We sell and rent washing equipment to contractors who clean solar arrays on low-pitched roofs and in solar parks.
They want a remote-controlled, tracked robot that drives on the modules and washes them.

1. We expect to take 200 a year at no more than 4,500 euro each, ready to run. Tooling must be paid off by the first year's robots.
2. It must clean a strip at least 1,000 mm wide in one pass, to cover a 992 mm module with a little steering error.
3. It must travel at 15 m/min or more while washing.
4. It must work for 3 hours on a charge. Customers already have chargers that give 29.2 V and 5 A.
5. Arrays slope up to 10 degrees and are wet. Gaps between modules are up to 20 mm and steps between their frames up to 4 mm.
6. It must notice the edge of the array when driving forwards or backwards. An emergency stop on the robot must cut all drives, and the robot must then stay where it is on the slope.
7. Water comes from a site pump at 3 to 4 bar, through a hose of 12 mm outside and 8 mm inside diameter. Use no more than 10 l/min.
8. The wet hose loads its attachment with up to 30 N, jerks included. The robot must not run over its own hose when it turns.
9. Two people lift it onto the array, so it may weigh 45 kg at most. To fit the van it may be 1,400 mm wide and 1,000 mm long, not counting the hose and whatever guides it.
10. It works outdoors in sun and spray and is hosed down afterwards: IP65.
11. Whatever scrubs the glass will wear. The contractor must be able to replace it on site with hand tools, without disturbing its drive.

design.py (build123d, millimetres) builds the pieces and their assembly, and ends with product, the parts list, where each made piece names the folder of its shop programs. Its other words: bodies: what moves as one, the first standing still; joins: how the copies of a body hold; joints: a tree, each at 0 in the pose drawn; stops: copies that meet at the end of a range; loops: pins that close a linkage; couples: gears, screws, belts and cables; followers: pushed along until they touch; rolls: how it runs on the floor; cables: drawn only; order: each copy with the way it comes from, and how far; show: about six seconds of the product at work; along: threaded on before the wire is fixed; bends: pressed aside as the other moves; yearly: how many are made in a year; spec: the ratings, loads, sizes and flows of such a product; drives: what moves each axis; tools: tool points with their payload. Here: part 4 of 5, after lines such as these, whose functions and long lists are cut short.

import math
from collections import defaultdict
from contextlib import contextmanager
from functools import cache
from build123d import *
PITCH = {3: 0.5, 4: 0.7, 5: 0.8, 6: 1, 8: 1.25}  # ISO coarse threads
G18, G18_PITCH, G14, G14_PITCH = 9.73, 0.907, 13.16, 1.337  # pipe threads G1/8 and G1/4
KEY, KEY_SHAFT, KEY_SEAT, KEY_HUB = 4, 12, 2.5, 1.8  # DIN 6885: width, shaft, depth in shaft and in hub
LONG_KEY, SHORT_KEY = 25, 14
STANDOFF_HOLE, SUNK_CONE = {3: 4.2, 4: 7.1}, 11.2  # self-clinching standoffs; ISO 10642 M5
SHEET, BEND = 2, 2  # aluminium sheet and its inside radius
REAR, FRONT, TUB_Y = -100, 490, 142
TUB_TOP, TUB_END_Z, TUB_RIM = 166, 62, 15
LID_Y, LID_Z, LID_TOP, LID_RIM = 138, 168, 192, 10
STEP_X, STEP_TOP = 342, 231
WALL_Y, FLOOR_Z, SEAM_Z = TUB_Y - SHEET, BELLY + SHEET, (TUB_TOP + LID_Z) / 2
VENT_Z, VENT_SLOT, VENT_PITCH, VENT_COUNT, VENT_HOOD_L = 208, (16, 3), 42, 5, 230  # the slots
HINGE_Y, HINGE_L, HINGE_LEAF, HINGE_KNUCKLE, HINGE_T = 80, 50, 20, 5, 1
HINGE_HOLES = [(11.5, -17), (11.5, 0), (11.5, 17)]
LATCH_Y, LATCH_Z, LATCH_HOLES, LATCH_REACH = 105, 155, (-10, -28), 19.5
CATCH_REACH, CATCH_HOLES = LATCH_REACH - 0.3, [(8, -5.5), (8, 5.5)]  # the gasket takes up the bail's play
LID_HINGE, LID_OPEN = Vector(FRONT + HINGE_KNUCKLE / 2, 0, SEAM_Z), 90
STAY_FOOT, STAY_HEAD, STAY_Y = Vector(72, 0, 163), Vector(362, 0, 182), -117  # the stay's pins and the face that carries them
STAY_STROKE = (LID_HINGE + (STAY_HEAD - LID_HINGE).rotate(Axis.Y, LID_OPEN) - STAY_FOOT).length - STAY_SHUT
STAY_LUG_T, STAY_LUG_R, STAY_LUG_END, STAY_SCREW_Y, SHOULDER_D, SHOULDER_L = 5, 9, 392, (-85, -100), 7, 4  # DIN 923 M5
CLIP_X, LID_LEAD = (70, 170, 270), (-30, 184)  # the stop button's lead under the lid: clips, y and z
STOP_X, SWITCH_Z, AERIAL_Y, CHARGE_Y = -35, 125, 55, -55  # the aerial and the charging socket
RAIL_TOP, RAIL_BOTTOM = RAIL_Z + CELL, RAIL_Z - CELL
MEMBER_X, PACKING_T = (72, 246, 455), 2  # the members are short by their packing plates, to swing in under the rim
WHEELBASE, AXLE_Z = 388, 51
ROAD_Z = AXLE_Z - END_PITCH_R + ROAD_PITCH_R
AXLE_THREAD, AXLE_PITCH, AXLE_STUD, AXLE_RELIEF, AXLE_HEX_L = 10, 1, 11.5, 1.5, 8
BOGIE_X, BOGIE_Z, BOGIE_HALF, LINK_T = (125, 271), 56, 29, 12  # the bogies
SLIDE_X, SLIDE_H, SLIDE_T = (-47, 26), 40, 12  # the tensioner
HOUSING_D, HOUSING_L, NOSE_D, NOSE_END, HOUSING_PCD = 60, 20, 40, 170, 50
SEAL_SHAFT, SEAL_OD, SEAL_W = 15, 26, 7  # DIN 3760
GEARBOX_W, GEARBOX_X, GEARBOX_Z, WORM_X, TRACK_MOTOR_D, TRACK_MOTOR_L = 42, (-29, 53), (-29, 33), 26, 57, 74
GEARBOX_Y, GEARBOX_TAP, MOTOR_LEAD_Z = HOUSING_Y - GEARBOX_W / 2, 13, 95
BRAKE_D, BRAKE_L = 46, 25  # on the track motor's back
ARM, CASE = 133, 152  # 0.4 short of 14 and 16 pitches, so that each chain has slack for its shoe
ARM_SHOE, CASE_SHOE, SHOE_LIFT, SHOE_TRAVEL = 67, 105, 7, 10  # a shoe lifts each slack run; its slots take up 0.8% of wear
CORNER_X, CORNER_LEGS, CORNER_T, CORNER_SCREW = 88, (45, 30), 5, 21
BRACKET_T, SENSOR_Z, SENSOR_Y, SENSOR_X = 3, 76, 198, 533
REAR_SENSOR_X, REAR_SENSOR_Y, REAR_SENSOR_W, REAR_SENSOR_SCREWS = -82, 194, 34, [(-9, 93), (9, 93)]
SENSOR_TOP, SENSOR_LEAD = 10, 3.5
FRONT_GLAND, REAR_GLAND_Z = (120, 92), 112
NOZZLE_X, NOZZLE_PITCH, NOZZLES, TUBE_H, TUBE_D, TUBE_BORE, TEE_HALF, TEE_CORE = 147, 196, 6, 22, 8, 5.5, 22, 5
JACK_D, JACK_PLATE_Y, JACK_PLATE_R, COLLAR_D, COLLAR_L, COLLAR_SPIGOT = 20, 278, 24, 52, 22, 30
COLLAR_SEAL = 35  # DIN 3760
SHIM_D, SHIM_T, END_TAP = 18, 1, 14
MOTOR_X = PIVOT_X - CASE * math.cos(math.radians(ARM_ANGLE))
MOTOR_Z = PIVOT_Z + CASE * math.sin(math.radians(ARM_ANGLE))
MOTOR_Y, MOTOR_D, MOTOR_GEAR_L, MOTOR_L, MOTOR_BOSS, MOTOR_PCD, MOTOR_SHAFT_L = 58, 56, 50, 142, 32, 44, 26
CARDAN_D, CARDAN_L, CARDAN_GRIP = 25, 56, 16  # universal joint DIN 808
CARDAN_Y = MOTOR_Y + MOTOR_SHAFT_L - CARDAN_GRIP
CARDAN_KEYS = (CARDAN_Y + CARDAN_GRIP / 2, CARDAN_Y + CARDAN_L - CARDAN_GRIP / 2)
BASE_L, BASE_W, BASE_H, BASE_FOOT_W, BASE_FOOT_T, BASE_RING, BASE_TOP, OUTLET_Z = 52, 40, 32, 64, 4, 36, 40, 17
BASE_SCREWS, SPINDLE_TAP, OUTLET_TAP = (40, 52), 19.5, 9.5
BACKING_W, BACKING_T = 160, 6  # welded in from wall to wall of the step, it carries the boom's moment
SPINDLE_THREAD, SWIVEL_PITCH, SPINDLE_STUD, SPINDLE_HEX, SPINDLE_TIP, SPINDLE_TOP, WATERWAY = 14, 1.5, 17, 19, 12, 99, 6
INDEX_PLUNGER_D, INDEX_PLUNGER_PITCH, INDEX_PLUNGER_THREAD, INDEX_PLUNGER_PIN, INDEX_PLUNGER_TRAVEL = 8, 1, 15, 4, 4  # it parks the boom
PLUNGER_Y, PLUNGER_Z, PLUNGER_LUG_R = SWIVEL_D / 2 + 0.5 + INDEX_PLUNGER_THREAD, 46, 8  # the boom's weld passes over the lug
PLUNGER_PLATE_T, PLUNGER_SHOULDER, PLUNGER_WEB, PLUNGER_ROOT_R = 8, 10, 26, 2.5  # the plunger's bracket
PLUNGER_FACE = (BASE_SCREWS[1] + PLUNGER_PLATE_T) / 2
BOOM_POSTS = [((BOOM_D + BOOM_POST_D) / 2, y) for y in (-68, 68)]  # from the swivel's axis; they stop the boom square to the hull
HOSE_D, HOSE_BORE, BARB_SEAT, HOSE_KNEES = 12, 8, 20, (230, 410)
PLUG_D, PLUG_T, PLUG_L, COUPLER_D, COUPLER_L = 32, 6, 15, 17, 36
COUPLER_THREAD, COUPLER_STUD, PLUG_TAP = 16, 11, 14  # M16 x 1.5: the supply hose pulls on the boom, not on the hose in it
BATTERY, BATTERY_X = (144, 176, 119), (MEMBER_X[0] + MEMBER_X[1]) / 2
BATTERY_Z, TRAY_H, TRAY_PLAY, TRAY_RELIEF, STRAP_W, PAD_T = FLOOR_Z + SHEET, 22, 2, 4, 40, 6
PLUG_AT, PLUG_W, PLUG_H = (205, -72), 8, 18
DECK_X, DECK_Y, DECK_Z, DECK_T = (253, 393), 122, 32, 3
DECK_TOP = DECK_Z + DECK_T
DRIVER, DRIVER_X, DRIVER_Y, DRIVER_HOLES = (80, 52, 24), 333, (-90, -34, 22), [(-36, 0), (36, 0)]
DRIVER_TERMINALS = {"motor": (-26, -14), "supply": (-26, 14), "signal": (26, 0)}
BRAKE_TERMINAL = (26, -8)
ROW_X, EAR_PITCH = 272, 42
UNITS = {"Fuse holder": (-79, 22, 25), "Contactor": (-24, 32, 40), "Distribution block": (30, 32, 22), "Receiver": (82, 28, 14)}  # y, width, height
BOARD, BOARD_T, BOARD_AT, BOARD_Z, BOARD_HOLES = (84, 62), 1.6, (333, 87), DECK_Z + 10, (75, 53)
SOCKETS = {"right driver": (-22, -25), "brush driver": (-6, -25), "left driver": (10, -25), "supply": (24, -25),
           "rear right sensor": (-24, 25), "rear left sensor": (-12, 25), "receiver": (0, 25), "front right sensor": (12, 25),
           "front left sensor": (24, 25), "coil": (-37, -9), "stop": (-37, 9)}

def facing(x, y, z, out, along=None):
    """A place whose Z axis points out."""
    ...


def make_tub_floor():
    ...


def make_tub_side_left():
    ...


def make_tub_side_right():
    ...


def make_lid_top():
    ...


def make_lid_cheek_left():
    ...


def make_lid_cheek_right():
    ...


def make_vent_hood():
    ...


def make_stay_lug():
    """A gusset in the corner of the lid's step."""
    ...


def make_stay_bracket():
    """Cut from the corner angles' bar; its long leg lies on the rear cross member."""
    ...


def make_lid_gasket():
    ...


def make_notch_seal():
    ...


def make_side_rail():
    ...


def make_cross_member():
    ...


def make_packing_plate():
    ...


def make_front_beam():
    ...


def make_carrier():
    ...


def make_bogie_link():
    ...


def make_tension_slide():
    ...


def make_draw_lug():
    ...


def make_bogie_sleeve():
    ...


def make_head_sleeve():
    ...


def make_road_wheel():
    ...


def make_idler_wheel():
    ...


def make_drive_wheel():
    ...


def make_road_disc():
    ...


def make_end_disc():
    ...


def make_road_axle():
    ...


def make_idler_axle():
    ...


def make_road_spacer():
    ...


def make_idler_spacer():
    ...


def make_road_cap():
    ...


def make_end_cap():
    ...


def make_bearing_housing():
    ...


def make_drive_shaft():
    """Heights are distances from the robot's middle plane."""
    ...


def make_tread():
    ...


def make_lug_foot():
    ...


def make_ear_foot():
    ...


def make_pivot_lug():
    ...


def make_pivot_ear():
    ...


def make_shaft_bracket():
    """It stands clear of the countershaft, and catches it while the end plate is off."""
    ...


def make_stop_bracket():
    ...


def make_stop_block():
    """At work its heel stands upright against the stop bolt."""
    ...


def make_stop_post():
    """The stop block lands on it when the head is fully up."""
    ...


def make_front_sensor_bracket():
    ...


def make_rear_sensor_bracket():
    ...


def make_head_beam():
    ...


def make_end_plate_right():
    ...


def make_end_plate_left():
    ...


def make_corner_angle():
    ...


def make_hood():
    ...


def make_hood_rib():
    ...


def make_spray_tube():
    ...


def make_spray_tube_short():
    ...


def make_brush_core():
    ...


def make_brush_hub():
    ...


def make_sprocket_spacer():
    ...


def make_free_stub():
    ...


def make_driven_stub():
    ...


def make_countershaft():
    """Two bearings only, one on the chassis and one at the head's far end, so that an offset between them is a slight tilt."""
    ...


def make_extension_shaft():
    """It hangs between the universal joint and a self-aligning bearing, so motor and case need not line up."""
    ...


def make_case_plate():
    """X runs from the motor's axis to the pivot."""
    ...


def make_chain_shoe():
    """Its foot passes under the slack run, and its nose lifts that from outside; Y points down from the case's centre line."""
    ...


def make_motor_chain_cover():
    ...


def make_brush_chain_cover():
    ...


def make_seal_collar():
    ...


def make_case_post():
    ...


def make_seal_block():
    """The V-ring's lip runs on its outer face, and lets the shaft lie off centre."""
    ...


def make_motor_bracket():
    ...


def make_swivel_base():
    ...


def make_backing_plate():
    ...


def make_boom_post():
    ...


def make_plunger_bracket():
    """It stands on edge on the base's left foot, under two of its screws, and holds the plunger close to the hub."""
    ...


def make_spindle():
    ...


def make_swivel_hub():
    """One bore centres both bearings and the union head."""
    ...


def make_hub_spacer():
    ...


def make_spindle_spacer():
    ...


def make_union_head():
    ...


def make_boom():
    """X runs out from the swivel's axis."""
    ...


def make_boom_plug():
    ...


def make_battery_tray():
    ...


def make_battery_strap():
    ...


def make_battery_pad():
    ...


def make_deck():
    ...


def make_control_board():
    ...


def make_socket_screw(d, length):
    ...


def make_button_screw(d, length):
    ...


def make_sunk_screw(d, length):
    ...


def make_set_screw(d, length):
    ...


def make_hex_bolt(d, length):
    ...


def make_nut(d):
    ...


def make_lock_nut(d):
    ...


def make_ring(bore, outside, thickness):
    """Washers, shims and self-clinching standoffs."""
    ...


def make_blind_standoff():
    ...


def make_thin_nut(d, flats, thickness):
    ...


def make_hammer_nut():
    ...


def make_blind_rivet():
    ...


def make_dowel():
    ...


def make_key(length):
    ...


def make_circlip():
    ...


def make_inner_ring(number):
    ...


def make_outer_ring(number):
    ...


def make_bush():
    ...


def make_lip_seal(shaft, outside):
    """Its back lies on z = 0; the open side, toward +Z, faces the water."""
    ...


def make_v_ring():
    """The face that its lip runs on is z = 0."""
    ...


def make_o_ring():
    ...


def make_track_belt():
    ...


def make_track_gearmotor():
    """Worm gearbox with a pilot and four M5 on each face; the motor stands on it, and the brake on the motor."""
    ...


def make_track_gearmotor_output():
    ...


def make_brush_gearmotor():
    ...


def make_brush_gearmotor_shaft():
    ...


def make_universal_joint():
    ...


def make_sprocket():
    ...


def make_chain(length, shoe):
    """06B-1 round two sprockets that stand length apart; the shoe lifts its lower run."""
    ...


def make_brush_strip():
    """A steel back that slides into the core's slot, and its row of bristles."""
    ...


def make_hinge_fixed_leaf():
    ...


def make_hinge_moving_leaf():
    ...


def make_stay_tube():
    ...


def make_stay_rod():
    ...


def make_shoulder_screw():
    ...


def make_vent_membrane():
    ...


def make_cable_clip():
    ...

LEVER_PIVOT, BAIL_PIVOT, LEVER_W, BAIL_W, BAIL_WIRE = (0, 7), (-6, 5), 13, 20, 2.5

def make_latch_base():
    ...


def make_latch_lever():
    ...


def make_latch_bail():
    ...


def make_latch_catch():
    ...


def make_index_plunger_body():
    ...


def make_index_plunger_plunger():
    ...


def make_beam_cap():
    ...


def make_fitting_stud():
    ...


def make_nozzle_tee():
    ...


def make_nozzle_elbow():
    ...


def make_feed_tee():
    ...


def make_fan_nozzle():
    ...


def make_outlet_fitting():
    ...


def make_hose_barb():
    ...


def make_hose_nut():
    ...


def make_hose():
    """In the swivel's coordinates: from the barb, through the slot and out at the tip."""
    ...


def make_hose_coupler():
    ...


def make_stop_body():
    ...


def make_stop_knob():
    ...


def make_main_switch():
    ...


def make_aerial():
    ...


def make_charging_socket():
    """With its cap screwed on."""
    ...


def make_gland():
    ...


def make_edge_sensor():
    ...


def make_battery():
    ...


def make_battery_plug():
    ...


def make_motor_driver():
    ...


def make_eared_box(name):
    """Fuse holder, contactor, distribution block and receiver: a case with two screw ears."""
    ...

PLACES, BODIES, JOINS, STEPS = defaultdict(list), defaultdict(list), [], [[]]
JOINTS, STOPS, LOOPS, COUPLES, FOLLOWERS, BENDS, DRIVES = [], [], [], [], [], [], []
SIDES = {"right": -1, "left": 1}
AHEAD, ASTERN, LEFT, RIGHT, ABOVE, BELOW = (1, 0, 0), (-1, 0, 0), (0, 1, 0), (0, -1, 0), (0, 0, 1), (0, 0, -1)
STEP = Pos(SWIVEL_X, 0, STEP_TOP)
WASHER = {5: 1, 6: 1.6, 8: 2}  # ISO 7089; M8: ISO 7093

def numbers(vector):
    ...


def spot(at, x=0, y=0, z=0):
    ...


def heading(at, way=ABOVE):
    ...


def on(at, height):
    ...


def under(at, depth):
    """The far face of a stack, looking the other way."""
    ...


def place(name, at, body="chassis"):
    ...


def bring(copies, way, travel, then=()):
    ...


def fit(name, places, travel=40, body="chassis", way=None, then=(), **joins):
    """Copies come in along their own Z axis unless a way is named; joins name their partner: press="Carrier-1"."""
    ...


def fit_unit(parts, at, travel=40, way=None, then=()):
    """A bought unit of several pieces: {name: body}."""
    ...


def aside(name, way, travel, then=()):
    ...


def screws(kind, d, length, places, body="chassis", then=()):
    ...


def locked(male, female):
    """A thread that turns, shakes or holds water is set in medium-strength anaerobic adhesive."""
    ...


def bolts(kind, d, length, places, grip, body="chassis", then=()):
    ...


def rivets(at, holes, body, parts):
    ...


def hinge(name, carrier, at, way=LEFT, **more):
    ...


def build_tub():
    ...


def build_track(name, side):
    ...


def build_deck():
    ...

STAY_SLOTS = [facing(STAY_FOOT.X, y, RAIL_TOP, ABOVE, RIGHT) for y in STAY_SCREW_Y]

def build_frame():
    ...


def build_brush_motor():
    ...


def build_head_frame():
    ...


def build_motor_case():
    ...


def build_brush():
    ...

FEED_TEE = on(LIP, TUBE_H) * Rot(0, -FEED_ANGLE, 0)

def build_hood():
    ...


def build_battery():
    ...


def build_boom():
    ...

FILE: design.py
def build_lid():
    gasket = fit("Lid gasket", Pos(0, 0, TUB_TOP), 80)
    JOINS.extend([gasket, f"Tub {rim}-1", "glue"] for rim in ("floor", "side right", "side left"))
    latches = {name: facing(REAR, side * LATCH_Y, LATCH_Z, ASTERN, ABOVE) for name, side in SIDES.items()}
    lock = STEP * facing(0, PLUNGER_Y, PLUNGER_Z, LEFT)
    foot, head = (facing(pin.X, STAY_Y, pin.Z, LEFT) for pin in (STAY_FOOT, STAY_HEAD))
    along = numbers((STAY_HEAD - STAY_FOOT).normalized())
    bracket = fit("Stay bracket", facing(STAY_FOOT.X, STAY_Y - CORNER_T, RAIL_TOP, AHEAD, LEFT), way=ABOVE)
    screws("Socket screw", 5, 10, [on(at, CORNER_T) for at in STAY_SLOTS], then=[(0, 0, 40)])
    with aside("lid", ABOVE, 80):
        top = fit("Lid top", Location(), body="lid")
        for name, side in SIDES.items():
            fit(f"Lid cheek {name}", Location(), 20, "lid", (0, side, 0), weld=top)
        fit("Vent hood", Location(), 20, "lid", ASTERN, weld=top)
        fit("Backing plate", on(STEP, -SHEET - BACKING_T), 45, "lid", BELOW, [(-10, 0, 0), (0, 0, -50)], weld=top)
        lug = fit("Stay lug", facing(0, STAY_Y, 0, RIGHT), 80, "lid", BELOW, weld=top)
        fit("Vent membrane", facing(STEP_X + SHEET, 0, VENT_Z, AHEAD), 5, "lid", then=[(0, 0, -60)], glue=top)
        fit("Cable clip", [facing(x, LID_LEAD[0], LID_TOP - SHEET, BELOW) for x in CLIP_X], 30, "lid", glue=top)
        stay = fit_unit({"Stay tube": "stay", "Stay rod": "stay rod"}, facing(STAY_FOOT.X, STAY_Y + SHOULDER_L / 2, STAY_FOOT.Z, LEFT, along), 40, BELOW)
        locked(fit("Shoulder screw", head, 14, "lid", then=[(0, 0, -40)]), lug)
        for at in latches.values():
            catch = at * Pos(CATCH_REACH, 0, 0)
            rivets(catch, CATCH_HOLES, "lid", [fit("Latch catch", catch, 10, "lid"), top])
        button = Pos(STOP_X, 0, LID_TOP)
        fit_unit({"Stop button": "lid", "Stop knob": "lid"}, button, 50)
        fit("Panel nut M22", under(button, SHEET), 45, "lid")
        for x, y in BOOM_POSTS:
            post = fit("Boom post", STEP * Pos(x, y, 0), 10, "lid")
            locked(screws("Socket screw", 8, 30, under(STEP * Pos(x, y, 0), SHEET + BACKING_T), "lid", [(-10, 0, 0), (0, 0, -60)]), post)  # in behind the lid's front rim
        base = fit("Swivel base", STEP, 10, "lid")
        with aside("boom lock", ABOVE, 60):
            fit("Plunger bracket", STEP * facing(0, PLUNGER_FACE, 0, RIGHT), body="lid")
            with aside("plunger", LEFT, 20):
                plunger = [place("Plunger body", lock, "lid"), place("Plunger pin", on(lock, INDEX_PLUNGER_TRAVEL), "boom lock")]  # drawn back, in its rest position
                bring(plunger, LEFT, 20)
                fit("Panel nut M8", on(lock, PLUNGER_FACE - PLUNGER_Y), 15, "lid", RIGHT)  # it locks the plunger in the bracket's thread
        for side, rise, length in ((-1, BASE_FOOT_T, 20), (1, BASE_FOOT_T + PLUNGER_SHOULDER, 30)):
            seats = [STEP * Pos(0, side * BASE_SCREWS[1] / 2, rise) * at for at in GridLocations(BASE_SCREWS[0], 1, 2, 1)]
            bolts("Socket screw", 5, length, seats, rise + SHEET + BACKING_T, "lid", [(0, 0, -60)])
        fit("Outlet fitting", STEP * facing(BASE_L / 2, 0, OUTLET_Z, AHEAD), 12, "lid")
        locked(fit("Spindle", STEP, 20, "lid"), base)
    locked(fit("Shoulder screw", foot, 14, then=[(0, 0, 60)]), bracket)
    STEPS[-1][-1]["aside"] = {copy: [0, 0, 300] for copy in BODIES["lid"] + BODIES["boom lock"]}  # it goes in with the lid swung open, not lifted
    for side in SIDES.values():
        at = facing(FRONT, side * HINGE_Y, SEAM_Z, AHEAD, ABOVE)
        leaves = fit_unit({"Hinge fixed leaf": "chassis", "Hinge moving leaf": "lid"}, at, 10)
        rivets(at, [(-x, y) for x, y in HINGE_HOLES], "chassis", [leaves[0], "Tub floor-1"])
        rivets(at, HINGE_HOLES, "lid", [leaves[1], top])
    for k, (name, at) in enumerate(latches.items(), 1):
        lever, bail = f"{name} latch", f"{name} bail"
        parts = fit_unit({"Latch base": "chassis", "Latch lever": lever, "Latch bail": bail}, at, 4, ABOVE, [(-20, 0, 0)])
        rivets(at, [(x, 0) for x in LATCH_HOLES], "chassis", [parts[0], "Tub floor-1"])
        hinge(lever, "chassis", at * Pos(LEVER_PIVOT[0], 0, LEVER_PIVOT[1]), heading(at, LEFT), range=[0, 130], holds_by=[parts[2], f"Latch catch-{k}"])
        hinge(bail, lever, at * Pos(BAIL_PIVOT[0], 0, BAIL_PIVOT[1]), heading(at, RIGHT), range=[0, 170])
        FOLLOWERS.append({"joint": bail, "between": [parts[2], f"Latch catch-{k}", f"Blind rivet-{2 * k - 1}", f"Blind rivet-{2 * k}", "Tub floor-1", top], "toward": -1})
    JOINTS.append({"name": "boom lock", "type": "slide", "on": "lid", "moves": "boom lock", "at": spot(lock), "axis": list(RIGHT), "range": [0, INDEX_PLUNGER_TRAVEL], "holds_by": plunger})
    # The lid is opened for service only, with the boom pinned; the water tube, which is first pulled from its outlet, is not listed
    hinge("lid", "chassis", Pos(LID_HINGE), range=[0, LID_OPEN], holds_by=stay, after={"boom lock": INDEX_PLUNGER_TRAVEL, "right latch": 130, "left latch": 130})
    hinge("stay", "chassis", foot)
    JOINTS.append({"name": "stay rod", "type": "slide", "on": "stay", "moves": "stay rod", "at": spot(foot), "axis": along, "range": [-2, round(STAY_STROKE, 2)]})
    LOOPS.append({"between": ["stay rod", "lid"], "at": spot(head), "axis": list(LEFT)})
    STOPS.append({"joint": "lid", "at": LID_OPEN, "between": stay[::-1]})


build_tub()
for side_name, side_sign in SIDES.items():
    build_track(side_name, side_sign)
build_deck()
build_frame()
build_brush_motor()
build_head_frame()
build_motor_case()
build_hood()
build_brush()
build_battery()
build_lid()
build_boom()


# ---- Cables
def lead(d, colour, *corners, body="chassis"):
    """Straight runs between corners, bent at 3.4 diameters."""
    points = [Vector(p) for p in corners]
    ways = [(b - a).normalized() for a, b in zip(points, points[1:])]
    stations = [(points[0], ways[0])]
    for corner, before, after in zip(points[1:], ways, ways[1:]):
        reach = 3.4 * d * math.tan(math.radians(before.get_angle(after) / 2))
        stations += [(corner - before * reach, before), (corner + after * reach, after)]
    stations.append((points[-1], ways[-1]))
    kept = [now for k, now in enumerate(stations) if not k or (now[0] - stations[k - 1][0]).length > 0.5]
    return {"d": d, "finish": f"{colour} plastic", "through": [[body, numbers(p), numbers(way)] for p, way in kept]}


def riser(terminal, height):
    return terminal, (*terminal[:2], height)


def bridge(d, colour, start, end, height):
    """A lead that rises from one terminal and drops into another."""
    return lead(d, colour, *riser(start, height), *riser(end, height)[::-1])


def row_terminal(unit, x, y):
    return ROW_X + x, UNITS[unit][0] + y, DECK_TOP + UNITS[unit][2]


def driver_terminal(driver, use):
    x, y = {**DRIVER_TERMINALS, "brake": BRAKE_TERMINAL}[use]
    return DRIVER_X + x, DRIVER_Y[("right", "brush", "left").index(driver)] + y, DECK_TOP + DRIVER[2]


def board_socket(use):
    return BOARD_AT[0] + SOCKETS[use][0], BOARD_AT[1] + SOCKETS[use][1], BOARD_Z + BOARD_T


def battery_pole(side):
    return PLUG_AT[0], PLUG_AT[1] + side * (PLUG_W / 2 + 1), BATTERY_Z + BATTERY[2] + PLUG_H


def track_motor_lead(name, side):
    start, y = driver_terminal(name, "motor"), side * GEARBOX_Y
    turn = [(start[0], y, MOTOR_LEAD_Z)] if side > 0 else []
    return lead(6, "black", *riser(start, MOTOR_LEAD_Z), *turn, (WORM_X + TRACK_MOTOR_D / 2 + 5, y, MOTOR_LEAD_Z))


def brake_lead(name, side):
    """It runs beside the motor's cable, and up between motor and rear cross member."""
    foot, brake = Vector(57, side * 114, MOTOR_LEAD_Z), Vector(WORM_X, side * GEARBOX_Y, AXLE_Z + GEARBOX_Z[1] + TRACK_MOTOR_L + BRAKE_L / 2)
    knee = Vector(foot.X, foot.Y, brake.Z)
    return lead(3, "black", *riser(driver_terminal(name, "brake"), foot.Z), (325, foot.Y, foot.Z), foot, knee, brake + (knee - brake).normalized() * BRAKE_D / 2)


def charge_lead(colour, terminal, z, side, *ahead):
    """It passes beside and behind the battery to the charging socket."""
    lane, behind, y = -116, 64, CHARGE_Y + 2 * side
    return lead(3, colour, *riser(terminal, z), *[(*at, z) for at in ahead], ((ahead[-1] if ahead else terminal)[0], lane, z), (behind, lane, z), (behind, y, z), (20, y, z),
                (-30, y, SWITCH_Z), (REAR + 10, y, SWITCH_Z))


def rear_sensor_lead(name, side):
    lane, z = side * (WALL_Y - 8.5), RAIL_BOTTOM - 7
    start = board_socket(f"rear {name} sensor")
    over = [(300, lane, z)] if side > 0 else [(MEMBER_X[1], start[1], 85), (MEMBER_X[1], lane, 85), (215, lane, z)]
    top = (REAR_SENSOR_X, side * REAR_SENSOR_Y, SENSOR_Z + BRACKET_T + SENSOR_TOP)
    return lead(SENSOR_LEAD, "grey", *riser(start, 85), *over, (-15, lane, z), (-45, side * 100, REAR_GLAND_Z), (REAR_SENSOR_X, side * 100, REAR_GLAND_Z), *riser(top, REAR_GLAND_Z)[::-1])


def front_sensor_lead(name, side):
    y, z = side * FRONT_GLAND[0], FRONT_GLAND[1]
    over = [(415, 90, z)] if side < 0 else []
    top = (SENSOR_X, side * SENSOR_Y, SENSOR_Z + BRACKET_T + SENSOR_TOP)
    return lead(SENSOR_LEAD, "black", *riser(board_socket(f"front {name} sensor"), z + 10 * min(side, 0)), *over, (425, y, z), (SENSOR_X - 6, y, z),
                (SENSOR_X - 4, side * 150, RAIL_BOTTOM - 3), *riser(top, RAIL_BOTTOM - 3)[::-1])


def stop_lead():
    """It crosses to the lid in a slack run along the hinges."""
    fixed = lead(4, "grey", *riser(board_socket("stop"), 120), (425, 112, 155), (468, 112, 155), (468, 85, 157))
    moving = lead(4, "grey", (460, -70, 208), (460, -100, 212), (375, -100, 205), (335, -90, 184), (300, *LID_LEAD), (45, *LID_LEAD), (5, 0, 160), (STOP_X + 10.5, 0, 160), body="lid")
    return {**fixed, "through": [*fixed["through"], *moving["through"]]}


def feed_tube():
    """It is 255 long; with the stop bolt wound right back its ends are 243 apart."""
    return {"d": TUBE_D, "finish": "black plastic", "through": [["lid", spot(STEP, BASE_L / 2 + 12.5, 0, OUTLET_Z), list(AHEAD)],
                                                                ["head", [605, -32, 262], numbers(Vector(AHEAD).rotate(Axis.Y, 12))],
                                                                ["head", spot(FEED_TEE, z=TEE_HALF), heading(FEED_TEE, BELOW)]]}


def switch_lead(side, terminal, *ahead):
    """It passes beside and behind the battery, which lifts out freely."""
    y, z, behind = side * 106, 78, MEMBER_X[0]
    return lead(5, "red", *riser(terminal, z), *[(243, at, z) for at in (*ahead, y)], (behind, y, z), (behind, side * 5, z), (20, side * 5, z),
                (-20, side * 5, SWITCH_Z), (REAR + 40, side * 5, SWITCH_Z))


CABLES = [
    bridge(5, "red", battery_pole(-1), row_terminal("Fuse holder", 0, -9), 177),
    bridge(5, "black", battery_pole(1), row_terminal("Distribution block", -11, -12), 177),
    switch_lead(-1, row_terminal("Fuse holder", 0, 9)),
    switch_lead(1, row_terminal("Distribution block", -11, 0), 62),
    bridge(5, "red", row_terminal("Distribution block", 0, 0), row_terminal("Contactor", -8, 9), 112),
    bridge(5, "red", row_terminal("Contactor", -8, -9), row_terminal("Distribution block", 11, 0), 124),
    bridge(5, "black", row_terminal("Distribution block", 0, -12), driver_terminal("right", "supply"), 100),
    bridge(5, "black", row_terminal("Distribution block", 11, -12), driver_terminal("brush", "supply"), 80),
    bridge(5, "black", row_terminal("Distribution block", -11, 12), driver_terminal("left", "supply"), 80),
    bridge(3, "red", row_terminal("Distribution block", 11, 12), board_socket("supply"), 70),
    *[route(name, side) for route in (track_motor_lead, brake_lead) for name, side in SIDES.items()],
    charge_lead("red", row_terminal("Fuse holder", 7, 0), 72, 1),
    charge_lead("black", row_terminal("Distribution block", 0, 12), 68, -1, (250, 42)),
    lead(6, "black", *riser(driver_terminal("brush", "motor"), 130), (MOTOR_X, -114, 130), (MOTOR_X, -114, MOTOR_Z), (MOTOR_X, MOTOR_Y - MOTOR_L - 6, MOTOR_Z)),
    *[bridge(3, "grey", board_socket(f"{name} driver"), driver_terminal(name, "signal"), z) for name, z in (("right", 86), ("brush", 81), ("left", 76))],
    bridge(4, "grey", board_socket("coil"), row_terminal("Contactor", 9, 0), 106),
    bridge(SENSOR_LEAD, "grey", board_socket("receiver"), row_terminal("Receiver", 0, 6), 66),
    lead(3, "black", *riser(row_terminal("Receiver", 0, -10), 68), (250, 116, 68), (64, 116, 68), (64, AERIAL_Y, 68), (20, AERIAL_Y, 68), (-30, AERIAL_Y, SWITCH_Z), (REAR + 10, AERIAL_Y, SWITCH_Z)),
    *[route(name, side) for route in (rear_sensor_lead, front_sensor_lead) for name, side in SIDES.items()],
    stop_lead(),
    feed_tube(),
]


def thread(male, d, pitch, start, end, x=0, y=0):
    return {"male": male, "d": d, "pitch": pitch, "from": [x, y, start], "to": [x, y, end]}


def bolt_circle(pcd, start, end):
    return [thread(False, 5, PITCH[5], start, end, *numbers(at.position)[:2]) for at in PolarLocations(pcd / 2, 4, 45)]


def made(folder, material, finish, **more):
    return {"folder": folder, "material": material, "finish": finish, **more}


def bought(name, material, finish, grams, **more):
    return {"bought": name, "material": material, "finish": finish, "grams": grams, **more}


def ball_bearing(number, grams, finish="stainless steel"):
    return bought(f"BEARING {number} 2RS, stainless steel", "stainless steel 440C", finish, grams)


def fastener(name):
    return {"bought": name, "finish": "stainless steel"}


STEEL, STAINLESS, ALLOY, SHEET_ALLOY, EXTRUDED = "steel DC01", "stainless steel 303", "aluminium 6061-T6", "aluminium 5052-H32", "aluminium 6063-T6"
WHITE, SILVER, ANODISED_BLACK = "white paint", "aluminium", "black anodised"
TRACK_MOTOR = "brushless worm gear motor 24 V 100 W with Hall sensors and spring-applied brake 0.5 N m, gearbox 40:1, 75 rpm, 12 mm hollow shaft"
BRUSH_MOTOR = "brushless planetary gear motor 24 V 150 W with Hall sensors, gearbox 9:1, 333 rpm, 12 mm keyed shaft"
SWING_BEARING = "self-aligning ball bearing 2201 2RS, 12 x 32 x 14, stainless steel"
PLUNGER = "index plunger M8x1, pin 4, travel 4, with rest position"
LATCH = "toggle latch 60 x 20, wire bail, zinc steel, 500 N"
HINGE = "butt hinge 50 x 40, stainless steel"
STAY = "telescopic lid stay with a latch that holds it out until lifted, 290 to 455 long, 800 N, stainless steel"
STOP_BUTTON = "emergency stop button 22 mm, 60 mm head, twist release, 1 NC, IP65"
HOSE_FITTING = "push-on hose fitting G1/8 with clamping nut, for 8 x 12 hose"
TEE, ELBOW = (f"push-in {kind} G1/8, 8 mm tube, for water, 10 bar" for kind in ("branch tee", "elbow"))

if __name__ == "__main__":
    assembly = Compound(children=[
        *[at * make_tub_floor() for at in PLACES["Tub floor"]],  # Tub floor
        *[at * make_tub_side_right() for at in PLACES["Tub side right"]],  # Tub side right
        *[at * make_tub_side_left() for at in PLACES["Tub side left"]],  # Tub side left
        *[at * make_battery_tray() for at in PLACES["Battery tray"]],  # Battery tray
        *[at * make_lid_top() for at in PLACES["Lid top"]],  # Lid top
        *[at * make_lid_cheek_right() for at in PLACES["Lid cheek right"]],  # Lid cheek right
        *[at * make_lid_cheek_left() for at in PLACES["Lid cheek left"]],  # Lid cheek left
        *[at * make_vent_hood() for at in PLACES["Vent hood"]],  # Vent hood
        *[at * make_stay_lug() for at in PLACES["Stay lug"]],  # Stay lug
        *[at * make_stay_bracket() for at in PLACES["Stay bracket"]],  # Stay bracket
        *[at * make_lid_gasket() for at in PLACES["Lid gasket"]],  # Lid gasket
        *[at * make_notch_seal() for at in PLACES["Notch seal"]],  # Notch seal
        *[at * make_side_rail() for at in PLACES["Side rail"]],  # Side rail
        *[at * make_cross_member() for at in PLACES["Cross member"]],  # Cross member
        *[at * make_packing_plate() for at in PLACES["Packing plate"]],  # Packing plate
        *[at * make_front_beam() for at in PLACES["Front beam"]],  # Front beam
        *[at * make_carrier() for at in PLACES["Carrier"]],  # Carrier
        *[at * make_bogie_link() for at in PLACES["Bogie link"]],  # Bogie link
        *[at * make_tension_slide() for at in PLACES["Tension slide"]],  # Tension slide
        *[at * make_draw_lug() for at in PLACES["Draw lug"]],  # Draw lug
        *[at * make_bogie_sleeve() for at in PLACES["Bogie sleeve"]],  # Bogie sleeve
        *[at * make_head_sleeve() for at in PLACES["Head sleeve"]],  # Head sleeve
        *[at * make_road_wheel() for at in PLACES["Road wheel"]],  # Road wheel
        *[at * make_idler_wheel() for at in PLACES["Idler wheel"]],  # Idler wheel
        *[at * make_drive_wheel() for at in PLACES["Drive wheel"]],  # Drive wheel
        *[at * make_road_disc() for at in PLACES["Road disc"]],  # Road disc
        *[at * make_end_disc() for at in PLACES["End disc"]],  # End disc
        *[at * make_road_axle() for at in PLACES["Road axle"]],  # Road axle
        *[at * make_idler_axle() for at in PLACES["Idler axle"]],  # Idler axle
        *[at * make_road_spacer() for at in PLACES["Road spacer"]],  # Road spacer
        *[at * make_idler_spacer() for at in PLACES["Idler spacer"]],  # Idler spacer
        *[at * make_road_cap() for at in PLACES["Road cap"]],  # Road cap
        *[at * make_end_cap() for at in PLACES["End cap"]],  # End cap
        *[at * make_bearing_housing() for at in PLACES["Bearing housing"]],  # Bearing housing
        *[at * make_drive_shaft() for at in PLACES["Drive shaft"]],  # Drive shaft
        *[at * make_tread() for at in PLACES["Tread"]],  # Tread
        *[at * make_lug_foot() for at in PLACES["Lug foot"]],  # Lug foot
        *[at * make_ear_foot() for at in PLACES["Ear foot"]],  # Ear foot
        *[at * make_pivot_lug() for at in PLACES["Pivot lug"]],  # Pivot lug
        *[at * make_pivot_ear() for at in PLACES["Pivot ear"]],  # Pivot ear
        *[at * make_shaft_bracket() for at in PLACES["Shaft bracket"]],  # Shaft bracket
        *[at * make_stop_bracket() for at in PLACES["Stop bracket"]],  # Stop bracket
        *[at * make_stop_block() for at in PLACES["Stop block"]],  # Stop block
        *[at * make_stop_post() for at in PLACES["Stop post"]],  # Stop post
        *[at * make_front_sensor_bracket() for at in PLACES["Front sensor bracket"]],  # Front sensor bracket
        *[at * make_rear_sensor_bracket() for at in PLACES["Rear sensor bracket"]],  # Rear sensor bracket
        *[at * make_head_beam() for at in PLACES["Head beam"]],  # Head beam
        *[at * make_end_plate_right() for at in PLACES["End plate right"]],  # End plate right
        *[at * make_end_plate_left() for at in PLACES["End plate left"]],  # End plate left
        *[at * make_corner_angle() for at in PLACES["Corner angle"]],  # Corner angle
        *[at * make_hood() for at in PLACES["Hood"]],  # Hood
        *[at * make_hood_rib() for at in PLACES["Hood rib"]],  # Hood rib
        *[at * make_spray_tube() for at in PLACES["Spray tube"]],  # Spray tube
        *[at * make_spray_tube_short() for at in PLACES["Spray tube short"]],  # Spray tube short
        *[at * make_brush_core() for at in PLACES["Brush core"]],  # Brush core
        *[at * make_brush_hub() for at in PLACES["Brush hub"]],  # Brush hub
        *[at * make_free_stub() for at in PLACES["Free stub"]],  # Free stub
        *[at * make_driven_stub() for at in PLACES["Driven stub"]],  # Driven stub
        *[at * make_sprocket_spacer() for at in PLACES["Sprocket spacer"]],  # Sprocket spacer
        *[at * make_countershaft() for at in PLACES["Countershaft"]],  # Countershaft
        *[at * make_extension_shaft() for at in PLACES["Extension shaft"]],  # Extension shaft
        *[at * make_case_plate() for at in PLACES["Case plate"]],  # Case plate
        *[at * make_chain_shoe() for at in PLACES["Chain shoe"]],  # Chain shoe
        *[at * make_motor_chain_cover() for at in PLACES["Motor chain cover"]],  # Motor chain cover
        *[at * make_brush_chain_cover() for at in PLACES["Brush chain cover"]],  # Brush chain cover
        *[at * make_seal_collar() for at in PLACES["Seal collar"]],  # Seal collar
        *[at * make_case_post() for at in PLACES["Case post"]],  # Case post
        *[at * make_seal_block() for at in PLACES["Seal block"]],  # Seal block
        *[at * make_motor_bracket() for at in PLACES["Motor bracket"]],  # Motor bracket
        *[at * make_swivel_base() for at in PLACES["Swivel base"]],  # Swivel base
        *[at * make_backing_plate() for at in PLACES["Backing plate"]],  # Backing plate
        *[at * make_boom_post() for at in PLACES["Boom post"]],  # Boom post
        *[at * make_plunger_bracket() for at in PLACES["Plunger bracket"]],  # Plunger bracket
        *[at * make_spindle() for at in PLACES["Spindle"]],  # Spindle
        *[at * make_swivel_hub() for at in PLACES["Swivel hub"]],  # Swivel hub
        *[at * make_hub_spacer() for at in PLACES["Hub spacer"]],  # Hub spacer
        *[at * make_spindle_spacer() for at in PLACES["Spindle spacer"]],  # Spindle spacer
        *[at * make_union_head() for at in PLACES["Union head"]],  # Union head
        *[at * make_boom() for at in PLACES["Boom"]],  # Boom
        *[at * make_boom_plug() for at in PLACES["Boom plug"]],  # Boom plug
        *[at * make_battery_strap() for at in PLACES["Battery strap"]],  # Battery strap
        *[at * make_battery_pad() for at in PLACES["Battery pad"]],  # Battery pad
        *[at * make_deck() for at in PLACES["Deck"]],  # Deck
        *[at * make_control_board() for at in PLACES["Control board"]],  # Control board
        *[at * make_track_gearmotor() for at in PLACES["Track gearmotor"]],  # Track gearmotor
        *[at * make_track_gearmotor_output() for at in PLACES["Track gearmotor output"]],  # Track gearmotor output
        *[at * make_brush_gearmotor() for at in PLACES["Brush gearmotor"]],  # Brush gearmotor
        *[at * make_brush_gearmotor_shaft() for at in PLACES["Brush gearmotor shaft"]],  # Brush gearmotor shaft
        *[at * make_universal_joint() for at in PLACES["Universal joint"]],  # Universal joint
        *[at * make_track_belt() for at in PLACES["Track belt"]],  # Track belt
        *[at * make_sprocket() for at in PLACES["Sprocket"]],  # Sprocket
        *[at * make_chain(CASE, CASE_SHOE) for at in PLACES["Motor chain"]],  # Motor chain
        *[at * make_chain(ARM, ARM_SHOE) for at in PLACES["Brush chain"]],  # Brush chain
        *[at * make_brush_strip() for at in PLACES["Brush strip"]],  # Brush strip
        *[at * make_inner_ring(2201) for at in PLACES["Bearing 2201 inner ring"]],  # Bearing 2201 inner ring
        *[at * make_outer_ring(2201) for at in PLACES["Bearing 2201 outer ring"]],  # Bearing 2201 outer ring
        *[at * make_inner_ring(6000) for at in PLACES["Bearing 6000 inner ring"]],  # Bearing 6000 inner ring
        *[at * make_outer_ring(6000) for at in PLACES["Bearing 6000 outer ring"]],  # Bearing 6000 outer ring
        *[at * make_inner_ring(6001) for at in PLACES["Bearing 6001 inner ring"]],  # Bearing 6001 inner ring
        *[at * make_outer_ring(6001) for at in PLACES["Bearing 6001 outer ring"]],  # Bearing 6001 outer ring
        *[at * make_inner_ring(6002) for at in PLACES["Bearing 6002 inner ring"]],  # Bearing 6002 inner ring
        *[at * make_outer_ring(6002) for at in PLACES["Bearing 6002 outer ring"]],  # Bearing 6002 outer ring
        *[at * make_inner_ring(6902) for at in PLACES["Bearing 6902 inner ring"]],  # Bearing 6902 inner ring
        *[at * make_outer_ring(6902) for at in PLACES["Bearing 6902 outer ring"]],  # Bearing 6902 outer ring
        *[at * make_inner_ring(6903) for at in PLACES["Bearing 6903 inner ring"]],  # Bearing 6903 inner ring
        *[at * make_outer_ring(6903) for at in PLACES["Bearing 6903 outer ring"]],  # Bearing 6903 outer ring
        *[at * make_bush() for at in PLACES["Flanged bush"]],  # Flanged bush
        *[at * make_lip_seal(SEAL_SHAFT, SEAL_OD) for at in PLACES["Lip seal 15x26"]],  # Lip seal 15x26
        *[at * make_lip_seal(JACK_D, COLLAR_SEAL) for at in PLACES["Lip seal 20x35"]],  # Lip seal 20x35
        *[at * make_v_ring() for at in PLACES["V-ring"]],  # V-ring
        *[at * make_o_ring() for at in PLACES["O-ring"]],  # O-ring
        *[at * make_hinge_fixed_leaf() for at in PLACES["Hinge fixed leaf"]],  # Hinge fixed leaf
        *[at * make_hinge_moving_leaf() for at in PLACES["Hinge moving leaf"]],  # Hinge moving leaf
        *[at * make_stay_tube() for at in PLACES["Stay tube"]],  # Stay tube
        *[at * make_stay_rod() for at in PLACES["Stay rod"]],  # Stay rod
        *[at * make_shoulder_screw() for at in PLACES["Shoulder screw"]],  # Shoulder screw
        *[at * make_vent_membrane() for at in PLACES["Vent membrane"]],  # Vent membrane
        *[at * make_cable_clip() for at in PLACES["Cable clip"]],  # Cable clip
        *[at * make_latch_base() for at in PLACES["Latch base"]],  # Latch base
        *[at * make_latch_lever() for at in PLACES["Latch lever"]],  # Latch lever
        *[at * make_latch_bail() for at in PLACES["Latch bail"]],  # Latch bail
        *[at * make_latch_catch() for at in PLACES["Latch catch"]],  # Latch catch
        *[at * make_index_plunger_body() for at in PLACES["Plunger body"]],  # Plunger body
        *[at * make_index_plunger_plunger() for at in PLACES["Plunger pin"]],  # Plunger pin
        *[at * make_beam_cap() for at in PLACES["Beam cap"]],  # Beam cap
        *[at * make_nozzle_tee() for at in PLACES["Nozzle tee"]],  # Nozzle tee
        *[at * make_fitting_stud() for at in PLACES["Nozzle tee stud"]],  # Nozzle tee stud
        *[at * make_nozzle_elbow() for at in PLACES["Nozzle elbow"]],  # Nozzle elbow
        *[at * make_fitting_stud() for at in PLACES["Nozzle elbow stud"]],  # Nozzle elbow stud
        *[at * make_feed_tee() for at in PLACES["Feed tee"]],  # Feed tee
        *[at * make_fan_nozzle() for at in PLACES["Fan nozzle"]],  # Fan nozzle
        *[at * make_outlet_fitting() for at in PLACES["Outlet fitting"]],  # Outlet fitting
        *[at * make_hose_barb() for at in PLACES["Hose barb"]],  # Hose barb
        *[at * make_hose_nut() for at in PLACES["Hose nut"]],  # Hose nut
        *[at * make_hose() for at in PLACES["Hose"]],  # Hose
        *[at * make_hose_coupler() for at in PLACES["Hose coupler"]],  # Hose coupler
        *[at * make_battery() for at in PLACES["Battery"]],  # Battery
        *[at * make_battery_plug() for at in PLACES["Battery plug"]],  # Battery plug
        *[at * make_eared_box("Fuse holder") for at in PLACES["Fuse holder"]],  # Fuse holder
        *[at * make_eared_box("Contactor") for at in PLACES["Contactor"]],  # Contactor

        *[at * make_eared_box("Distribution block") for at in PLACES["Distribution block"]],  # Distribution block
        *[at * make_eared_box("Receiver") for at in PLACES["Receiver"]],  # Receiver
        *[at * make_motor_driver() for at in PLACES["Motor driver"]],  # Motor driver
        *[at * make_main_switch() for at in PLACES["Main switch"]],  # Main switch
        *[at * make_stop_body() for at in PLACES["Stop button"]],  # Stop button
        *[at * make_stop_knob() for at in PLACES["Stop knob"]],  # Stop knob
        *[at * make_aerial() for at in PLACES["Aerial"]],  # Aerial
        *[at * make_charging_socket() for at in PLACES["Charging socket"]],  # Charging socket
        *[at * make_edge_sensor() for at in PLACES["Edge sensor"]],  # Edge sensor
        *[at * make_gland() for at in PLACES["Cable gland"]],  # Cable gland
        *[at * make_thin_nut(8, 13, 4) for at in PLACES["Panel nut M8"]],  # Panel nut M8
        *[at * make_thin_nut(12, 15, 2.8) for at in PLACES["Panel nut M12"]],  # Panel nut M12
        *[at * make_thin_nut(18, 24, 4) for at in PLACES["Panel nut M18"]],  # Panel nut M18
        *[at * make_thin_nut(22, 25, 3) for at in PLACES["Panel nut M22"]],  # Panel nut M22
        *[at * make_hammer_nut() for at in PLACES["Hammer nut"]],  # Hammer nut
        *[at * make_blind_rivet() for at in PLACES["Blind rivet"]],  # Blind rivet
        *[at * make_blind_standoff() for at in PLACES["Standoff M4x14"]],  # Standoff M4x14
        *[at * make_ring(3, STANDOFF_HOLE[3], BOARD_Z - DECK_Z) for at in PLACES["Standoff M3x10"]],  # Standoff M3x10
        *[at * make_dowel() for at in PLACES["Stop pin"]],  # Stop pin
        *[at * make_key(LONG_KEY) for at in PLACES["Key 4x4x25"]],  # Key 4x4x25
        *[at * make_key(SHORT_KEY) for at in PLACES["Key 4x4x14"]],  # Key 4x4x14
        *[at * make_circlip() for at in PLACES["Circlip"]],  # Circlip
        *[at * make_ring(12.1, SHIM_D, SHIM_T) for at in PLACES["Shim 12x18"]],  # Shim 12x18
        *[at * make_ring(5.3, 15, WASHER[5]) for at in PLACES["Large washer M5"]],  # Large washer M5
        *[at * make_ring(8.4, 24, WASHER[8]) for at in PLACES["Large washer M8"]],  # Large washer M8
        *[at * make_ring(5.3, 10, WASHER[5]) for at in PLACES["Washer M5"]],  # Washer M5
        *[at * make_ring(6.4, 12, WASHER[6]) for at in PLACES["Washer M6"]],  # Washer M6
        *[at * make_socket_screw(3, 6) for at in PLACES["Socket screw M3x6"]],  # Socket screw M3x6
        *[at * make_socket_screw(4, 8) for at in PLACES["Socket screw M4x8"]],  # Socket screw M4x8
        *[at * make_socket_screw(4, 16) for at in PLACES["Socket screw M4x16"]],  # Socket screw M4x16
        *[at * make_socket_screw(5, 8) for at in PLACES["Socket screw M5x8"]],  # Socket screw M5x8
        *[at * make_socket_screw(5, 10) for at in PLACES["Socket screw M5x10"]],  # Socket screw M5x10
        *[at * make_socket_screw(5, 12) for at in PLACES["Socket screw M5x12"]],  # Socket screw M5x12
        *[at * make_socket_screw(5, 14) for at in PLACES["Socket screw M5x14"]],  # Socket screw M5x14
        *[at * make_socket_screw(5, 16) for at in PLACES["Socket screw M5x16"]],  # Socket screw M5x16
        *[at * make_socket_screw(5, 20) for at in PLACES["Socket screw M5x20"]],  # Socket screw M5x20
        *[at * make_socket_screw(5, 25) for at in PLACES["Socket screw M5x25"]],  # Socket screw M5x25
        *[at * make_socket_screw(5, 30) for at in PLACES["Socket screw M5x30"]],  # Socket screw M5x30
        *[at * make_socket_screw(5, 35) for at in PLACES["Socket screw M5x35"]],  # Socket screw M5x35
        *[at * make_socket_screw(5, 40) for at in PLACES["Socket screw M5x40"]],  # Socket screw M5x40
        *[at * make_socket_screw(5, 45) for at in PLACES["Socket screw M5x45"]],  # Socket screw M5x45
        *[at * make_socket_screw(6, 20) for at in PLACES["Socket screw M6x20"]],  # Socket screw M6x20
        *[at * make_socket_screw(8, 30) for at in PLACES["Socket screw M8x30"]],  # Socket screw M8x30
        *[at * make_socket_screw(8, 40) for at in PLACES["Socket screw M8x40"]],  # Socket screw M8x40
        *[at * make_button_screw(3, 8) for at in PLACES["Button screw M3x8"]],  # Button screw M3x8
        *[at * make_button_screw(4, 10) for at in PLACES["Button screw M4x10"]],  # Button screw M4x10
        *[at * make_button_screw(4, 12) for at in PLACES["Button screw M4x12"]],  # Button screw M4x12
        *[at * make_button_screw(5, 6) for at in PLACES["Button screw M5x6"]],  # Button screw M5x6
        *[at * make_button_screw(5, 12) for at in PLACES["Button screw M5x12"]],  # Button screw M5x12
        *[at * make_button_screw(5, 20) for at in PLACES["Button screw M5x20"]],  # Button screw M5x20
        *[at * make_sunk_screw(5, 16) for at in PLACES["Countersunk screw M5x16"]],  # Countersunk screw M5x16
        *[at * make_sunk_screw(5, 25) for at in PLACES["Countersunk screw M5x25"]],  # Countersunk screw M5x25
        *[at * make_sunk_screw(5, 65) for at in PLACES["Countersunk screw M5x65"]],  # Countersunk screw M5x65
        *[at * make_hex_bolt(6, 20) for at in PLACES["Hexagon bolt M6x20"]],  # Hexagon bolt M6x20
        *[at * make_hex_bolt(8, 45) for at in PLACES["Hexagon bolt M8x45"]],  # Hexagon bolt M8x45
        *[at * make_set_screw(5, 8) for at in PLACES["Set screw M5x8"]],  # Set screw M5x8
        *[at * make_set_screw(6, 6) for at in PLACES["Set screw M6x6"]],  # Set screw M6x6
        *[at * make_lock_nut(4) for at in PLACES["Lock nut M4"]],  # Lock nut M4
        *[at * make_lock_nut(5) for at in PLACES["Lock nut M5"]],  # Lock nut M5
        *[at * make_lock_nut(8) for at in PLACES["Lock nut M8"]],  # Lock nut M8
        *[at * make_nut(8) for at in PLACES["Nut M8"]],  # Nut M8
    ])

product = {
    "name": "Tracked solar panel washing robot",
    "yearly": 200,
    "pieces": {
        "Tub floor": made("tub_floor", SHEET_ALLOY, WHITE),
        "Tub side right": made("tub_side_right", SHEET_ALLOY, WHITE),
        "Tub side left": made("tub_side_left", SHEET_ALLOY, WHITE),
        "Battery tray": made("battery_tray", SHEET_ALLOY, WHITE),
        "Lid top": made("lid_top", SHEET_ALLOY, WHITE),
        "Lid cheek right": made("lid_cheek_right", SHEET_ALLOY, WHITE),
        "Lid cheek left": made("lid_cheek_left", SHEET_ALLOY, WHITE),
        "Vent hood": made("vent_hood", SHEET_ALLOY, WHITE),
        "Stay lug": made("stay_lug", SHEET_ALLOY, WHITE),
        "Stay bracket": made("stay_bracket", ALLOY, SILVER),
        "Lid gasket": made("lid_gasket", "foam", "black foam"),
        "Notch seal": made("notch_seal", "foam", "black foam"),
        "Side rail": made("side_rail", EXTRUDED, SILVER),
        "Cross member": made("cross_member", EXTRUDED, SILVER),
        "Packing plate": made("packing_plate", SHEET_ALLOY, SILVER),
        "Front beam": made("front_beam", EXTRUDED, SILVER),
        "Carrier": made("carrier", ALLOY, ANODISED_BLACK),
        "Bogie link": made("bogie_link", ALLOY, ANODISED_BLACK, threads=[thread(False, AXLE_THREAD, AXLE_PITCH, 0, LINK_T, x, ROAD_Z - BOGIE_Z) for x in (-BOGIE_HALF, BOGIE_HALF)]),
        "Tension slide": made("tension_slide", ALLOY, ANODISED_BLACK, threads=[thread(False, AXLE_THREAD, AXLE_PITCH, 0, SLIDE_T)]),
        "Draw lug": made("draw_lug", ALLOY, ANODISED_BLACK),
        "Bogie sleeve": made("bogie_sleeve", STAINLESS, "stainless steel"),
        "Head sleeve": made("head_sleeve", STAINLESS, "stainless steel"),
        "Road wheel": made("road_wheel", ALLOY, ANODISED_BLACK),
        "Idler wheel": made("idler_wheel", ALLOY, ANODISED_BLACK),
        "Drive wheel": made("drive_wheel", ALLOY, ANODISED_BLACK),
        "Road disc": made("road_disc", ALLOY, SILVER),
        "End disc": made("end_disc", ALLOY, SILVER),
        "Road axle": made("road_axle", STAINLESS, "stainless steel", threads=[thread(True, AXLE_THREAD, AXLE_PITCH, -AXLE_RELIEF, -AXLE_STUD)]),
        "Idler axle": made("idler_axle", STAINLESS, "stainless steel", threads=[thread(True, AXLE_THREAD, AXLE_PITCH, -AXLE_RELIEF, -AXLE_STUD)]),
        "Road spacer": made("road_spacer", ALLOY, SILVER),
        "Idler spacer": made("idler_spacer", ALLOY, SILVER),
        "Road cap": made("road_cap", STAINLESS, "stainless steel"),
        "End cap": made("end_cap", STAINLESS, "stainless steel"),
        "Bearing housing": made("bearing_housing", ALLOY, ANODISED_BLACK),
        "Drive shaft": made("drive_shaft", STAINLESS, "stainless steel"),
        "Tread": made("tread", "rubber NR", "#c8202c rubber"),
        "Lug foot": made("lug_foot", ALLOY, SILVER),
        "Ear foot": made("ear_foot", ALLOY, SILVER),
        "Pivot lug": made("pivot_lug", ALLOY, SILVER),
        "Pivot ear": made("pivot_ear", ALLOY, SILVER),
        "Shaft bracket": made("shaft_bracket", ALLOY, SILVER),
        "Stop bracket": made("stop_bracket", SHEET_ALLOY, SILVER),
        "Stop block": made("stop_block", "acetal (POM)", "white plastic"),
        "Stop post": made("stop_post", "acetal (POM)", "white plastic"),
        "Front sensor bracket": made("front_sensor_bracket", SHEET_ALLOY, SILVER),
        "Rear sensor bracket": made("rear_sensor_bracket", SHEET_ALLOY, WHITE),
        "Head beam": made("head_beam", EXTRUDED, SILVER),
        "End plate right": made("end_plate_right", ALLOY, SILVER),
        "End plate left": made("end_plate_left", ALLOY, SILVER),
        "Corner angle": made("corner_angle", ALLOY, SILVER),
        "Hood": made("hood", SHEET_ALLOY, "white paint"),
        "Hood rib": made("hood_rib", ALLOY, SILVER),
        "Spray tube": made("spray_tube", "TPU", "black plastic"),
        "Spray tube short": made("spray_tube_short", "TPU", "black plastic"),
        "Brush core": made("brush_core", EXTRUDED, SILVER),
        "Brush hub": made("brush_hub", ALLOY, SILVER),
        "Free stub": made("free_stub", STAINLESS, "stainless steel"),
        "Driven stub": made("driven_stub", STAINLESS, "stainless steel"),
        "Sprocket spacer": made("sprocket_spacer", SHEET_ALLOY, SILVER),
        "Countershaft": made("countershaft", STAINLESS, "stainless steel"),
        "Extension shaft": made("extension_shaft", STAINLESS, "stainless steel"),
        "Case plate": made("case_plate", ALLOY, SILVER),
        "Chain shoe": made("chain_shoe", "acetal (POM)", "white plastic"),
        "Motor chain cover": made("motor_chain_cover", ALLOY, SILVER),
        "Brush chain cover": made("brush_chain_cover", ALLOY, SILVER),
        "Seal collar": made("seal_collar", ALLOY, ANODISED_BLACK),
        "Case post": made("case_post", ALLOY, SILVER),
        "Seal block": made("seal_block", ALLOY, SILVER),
        "Motor bracket": made("motor_bracket", STEEL, "zinc steel"),
        "Swivel base": made("swivel_base", ALLOY, ANODISED_BLACK, threads=[thread(False, SPINDLE_THREAD, SWIVEL_PITCH, BASE_TOP, BASE_TOP - SPINDLE_TAP)]),
        "Backing plate": made("backing_plate", SHEET_ALLOY, WHITE),
        "Boom post": made("boom_post", ALLOY, SILVER),
        "Plunger bracket": made("plunger_bracket", ALLOY, ANODISED_BLACK, threads=[thread(False, INDEX_PLUNGER_D, INDEX_PLUNGER_PITCH, 0, PLUNGER_PLATE_T, 0, PLUNGER_Z)]),
        "Spindle": made("spindle", "stainless steel 17-4PH", "stainless steel", threads=[thread(True, SPINDLE_THREAD, SWIVEL_PITCH, BASE_TOP - 2.5, BASE_TOP - SPINDLE_STUD)]),  # aged to at least 700 MPa yield
        "Swivel hub": made("swivel_hub", ALLOY, SILVER),
        "Hub spacer": made("hub_spacer", ALLOY, SILVER),
        "Spindle spacer": made("spindle_spacer", ALLOY, SILVER),
        "Union head": made("union_head", "brass C360", "brass"),
        "Boom": made("boom", ALLOY, SILVER),
        "Boom plug": made("boom_plug", ALLOY, SILVER, threads=[thread(False, COUPLER_THREAD, SWIVEL_PITCH, PLUG_T, PLUG_T - PLUG_TAP)]),
        "Battery strap": made("battery_strap", SHEET_ALLOY, SILVER),
        "Battery pad": made("battery_pad", "foam", "black foam"),
        "Deck": made("deck", SHEET_ALLOY, SILVER),
        "Control board": made("control_board", "FR4", "green plastic"),
        "Track gearmotor": bought(TRACK_MOTOR, "aluminium", "dark grey paint", 2030, threads=[hole for side in (-1, 1) for hole in bolt_circle(HOUSING_PCD, side * GEARBOX_W / 2, side * (GEARBOX_W / 2 - GEARBOX_TAP))]),
        "Track gearmotor output": bought(TRACK_MOTOR, "steel", "bright steel", 60),
        "Brush gearmotor": bought(BRUSH_MOTOR, "steel", "dark grey paint", 1650, threads=bolt_circle(MOTOR_PCD, 0, -10)),
        "Brush gearmotor shaft": bought(BRUSH_MOTOR, "steel", "bright steel", 31),
        "Universal joint": bought("universal joint DIN 808, 25 x 56, both bores 12 with keyway and set screw, 20 N m", "steel", "blackened steel", 165,
                                  threads=[{"male": False, "d": 6, "pitch": PITCH[6], "from": [0, -CARDAN_D / 2, z - CARDAN_Y], "to": [0, -KEY_SHAFT / 2, z - CARDAN_Y]} for z in CARDAN_KEYS]),
        "Track belt": bought("timing belt HTD 8M, 1016 long, 50 wide", "rubber", "black rubber", 290),
        "Sprocket": bought("sprocket 06B-1, 14 teeth, hub 28, 18 long, bore 12 with keyway", "stainless steel 304", "stainless steel", 90),
        "Motor chain": bought("roller chain 06B-1, 46 links, nickel-plated, greased, 9 kN", "steel", "nickel", 180),
        "Brush chain": bought("roller chain 06B-1, 42 links, nickel-plated, greased, 9 kN", "steel", "nickel", 165),
        "Brush strip": bought("strip brush 1128 long, 8 mm stainless back, 0.3 mm PA612 bristles 50 high", "nylon bristles", "#141414 plastic", 150, flexible=True),
        "Bearing 2201 inner ring": bought(SWING_BEARING, "stainless steel 440C", "stainless steel", 15),
        "Bearing 2201 outer ring": bought(SWING_BEARING, "stainless steel 440C", "black plastic", 38),
        "Bearing 6000 inner ring": ball_bearing(6000, 5),
        "Bearing 6000 outer ring": ball_bearing(6000, 14, "black plastic"),
        "Bearing 6001 inner ring": ball_bearing(6001, 6),
        "Bearing 6001 outer ring": ball_bearing(6001, 15, "black plastic"),
        "Bearing 6002 inner ring": ball_bearing(6002, 9),
        "Bearing 6002 outer ring": ball_bearing(6002, 21, "black plastic"),
        "Bearing 6902 inner ring": ball_bearing(6902, 5),
        "Bearing 6902 outer ring": ball_bearing(6902, 11, "black plastic"),
        "Bearing 6903 inner ring": ball_bearing(6903, 6),
        "Bearing 6903 outer ring": ball_bearing(6903, 12, "black plastic"),
        "Flanged bush": bought("flanged plastic plain bush 12 x 14 x 4, flange 20", "PA6-GF30", "dark grey plastic", 0.5),
        "Lip seal 15x26": bought("rotary shaft seal 15 x 26 x 7, type AS, nbr, stainless spring, packed with grease", "rubber", "black rubber", 5.5),
        "Lip seal 20x35": bought("rotary shaft seal 20 x 35 x 7, type AS, nbr, stainless spring, packed with grease", "rubber", "black rubber", 9),
        "V-ring": bought("V-ring seal 14 A for a 15 mm shaft, nbr", "rubber NBR", "black rubber", 0.6),
        "O-ring": {"bought": "ORING 9.5x1.5", "material": "rubber EPDM"},
        "Hinge fixed leaf": bought(HINGE, "stainless steel 304", "stainless steel", 12),
        "Hinge moving leaf": bought(HINGE, "stainless steel 304", "stainless steel", 10),
        "Stay tube": bought(STAY, "stainless steel 304", "stainless steel", 65),
        "Stay rod": bought(STAY, "stainless steel 304", "stainless steel", 48),
        "Shoulder screw": bought("shoulder screw DIN 923 M5 x 4, brass", "brass", "brass", 4, threads=[thread(True, 5, PITCH[5], 0, -7)]),
        "Vent membrane": bought("self-adhesive vent membrane on polyester backing 200 x 12, passes air, IP67", "PET", "white plastic", 0.5),
        "Cable clip": bought("self-adhesive cable clip 16 x 16, for 4 mm cable", "PA6", "black plastic", 0.8),
        "Latch base": bought(LATCH, "zinc steel", "zinc steel", 4.6),
        "Latch lever": bought(LATCH, "zinc steel", "zinc steel", 6.6),
        "Latch bail": bought(LATCH, "zinc steel", "zinc steel", 3.1),
        "Latch catch": bought("catch plate for toggle latch 60, 20 wide, zinc steel, 600 N", "zinc steel", "zinc steel", 2.5),
        "Plunger body": bought(PLUNGER, "zinc steel", "zinc steel", 6, threads=[thread(True, INDEX_PLUNGER_D, INDEX_PLUNGER_PITCH, -1, -INDEX_PLUNGER_THREAD)]),
        "Plunger pin": bought(PLUNGER, "steel pin, blackened, with a pa6 knob", "black plastic", 6),
        "Beam cap": bought("end cap for profile 20 x 40", "TPE", "black plastic", 3),
        "Nozzle tee": bought(TEE, "PBT", "black plastic", 9),
        "Nozzle tee stud": bought(TEE, "brass", "nickel", 11, threads=[thread(True, G18, G18_PITCH, 0, -8)]),
        "Nozzle elbow": bought(ELBOW, "PBT", "black plastic", 6),
        "Nozzle elbow stud": bought(ELBOW, "brass", "nickel", 11, threads=[thread(True, G18, G18_PITCH, 0, -8)]),
        "Feed tee": bought("push-in union tee, 8 mm tube, for water, 10 bar", "PBT", "black plastic", 11),
        "Fan nozzle": bought("deflector fan nozzle G1/8 female, deflects 75 degrees, fan 110 degrees, 1.2 l/min at 3 bar", "stainless steel 303", "stainless steel", 7, threads=[thread(False, G18, G18_PITCH, 0, -7.5)]),
        "Outlet fitting": bought("push-in fitting G1/4, 8 mm tube, straight, for water, 10 bar", "brass", "nickel", 22, threads=[thread(True, G14, G14_PITCH, 0, -7)]),
        "Hose barb": bought(HOSE_FITTING, "brass", "brass", 22, threads=[thread(True, G18, G18_PITCH, 0, -7), thread(True, 14, 1, 12, BARB_SEAT)]),
        "Hose nut": bought(HOSE_FITTING, "brass", "nickel", 12, threads=[thread(False, 14, 1, 13, BARB_SEAT)]),
        "Hose": bought("braided PVC water hose 8 x 12, 10 bar", "soft PVC", "#f08c14 plastic", 85, flexible=True, tube=HOSE_D),
        "Hose coupler": bought("push-in bulkhead hose coupler M16x1.5, 12 mm hose, 10 bar", "POM", "#1e9a3c plastic", 9, threads=[thread(True, COUPLER_THREAD, SWIVEL_PITCH, 0, -COUPLER_STUD)]),
        "Battery": bought("lithium iron phosphate battery 25.6 V 20 Ah, 40 A, with protection board, thermistor and carrying handles", "ABS", "#2a5db0 plastic", 4400),
        "Battery plug": bought("keyed single-pole battery plug with crimp contact, 45 A", "PA6", "yellow plastic", 4),
        "Fuse holder": bought("two-way fuse holder with 30 A and 7.5 A blade fuses, 32 V", "PA6", "black plastic", 25),
        "Contactor": bought("DC contactor 40 A, coil 24 V 2 W", "PA6", "black plastic", 90),
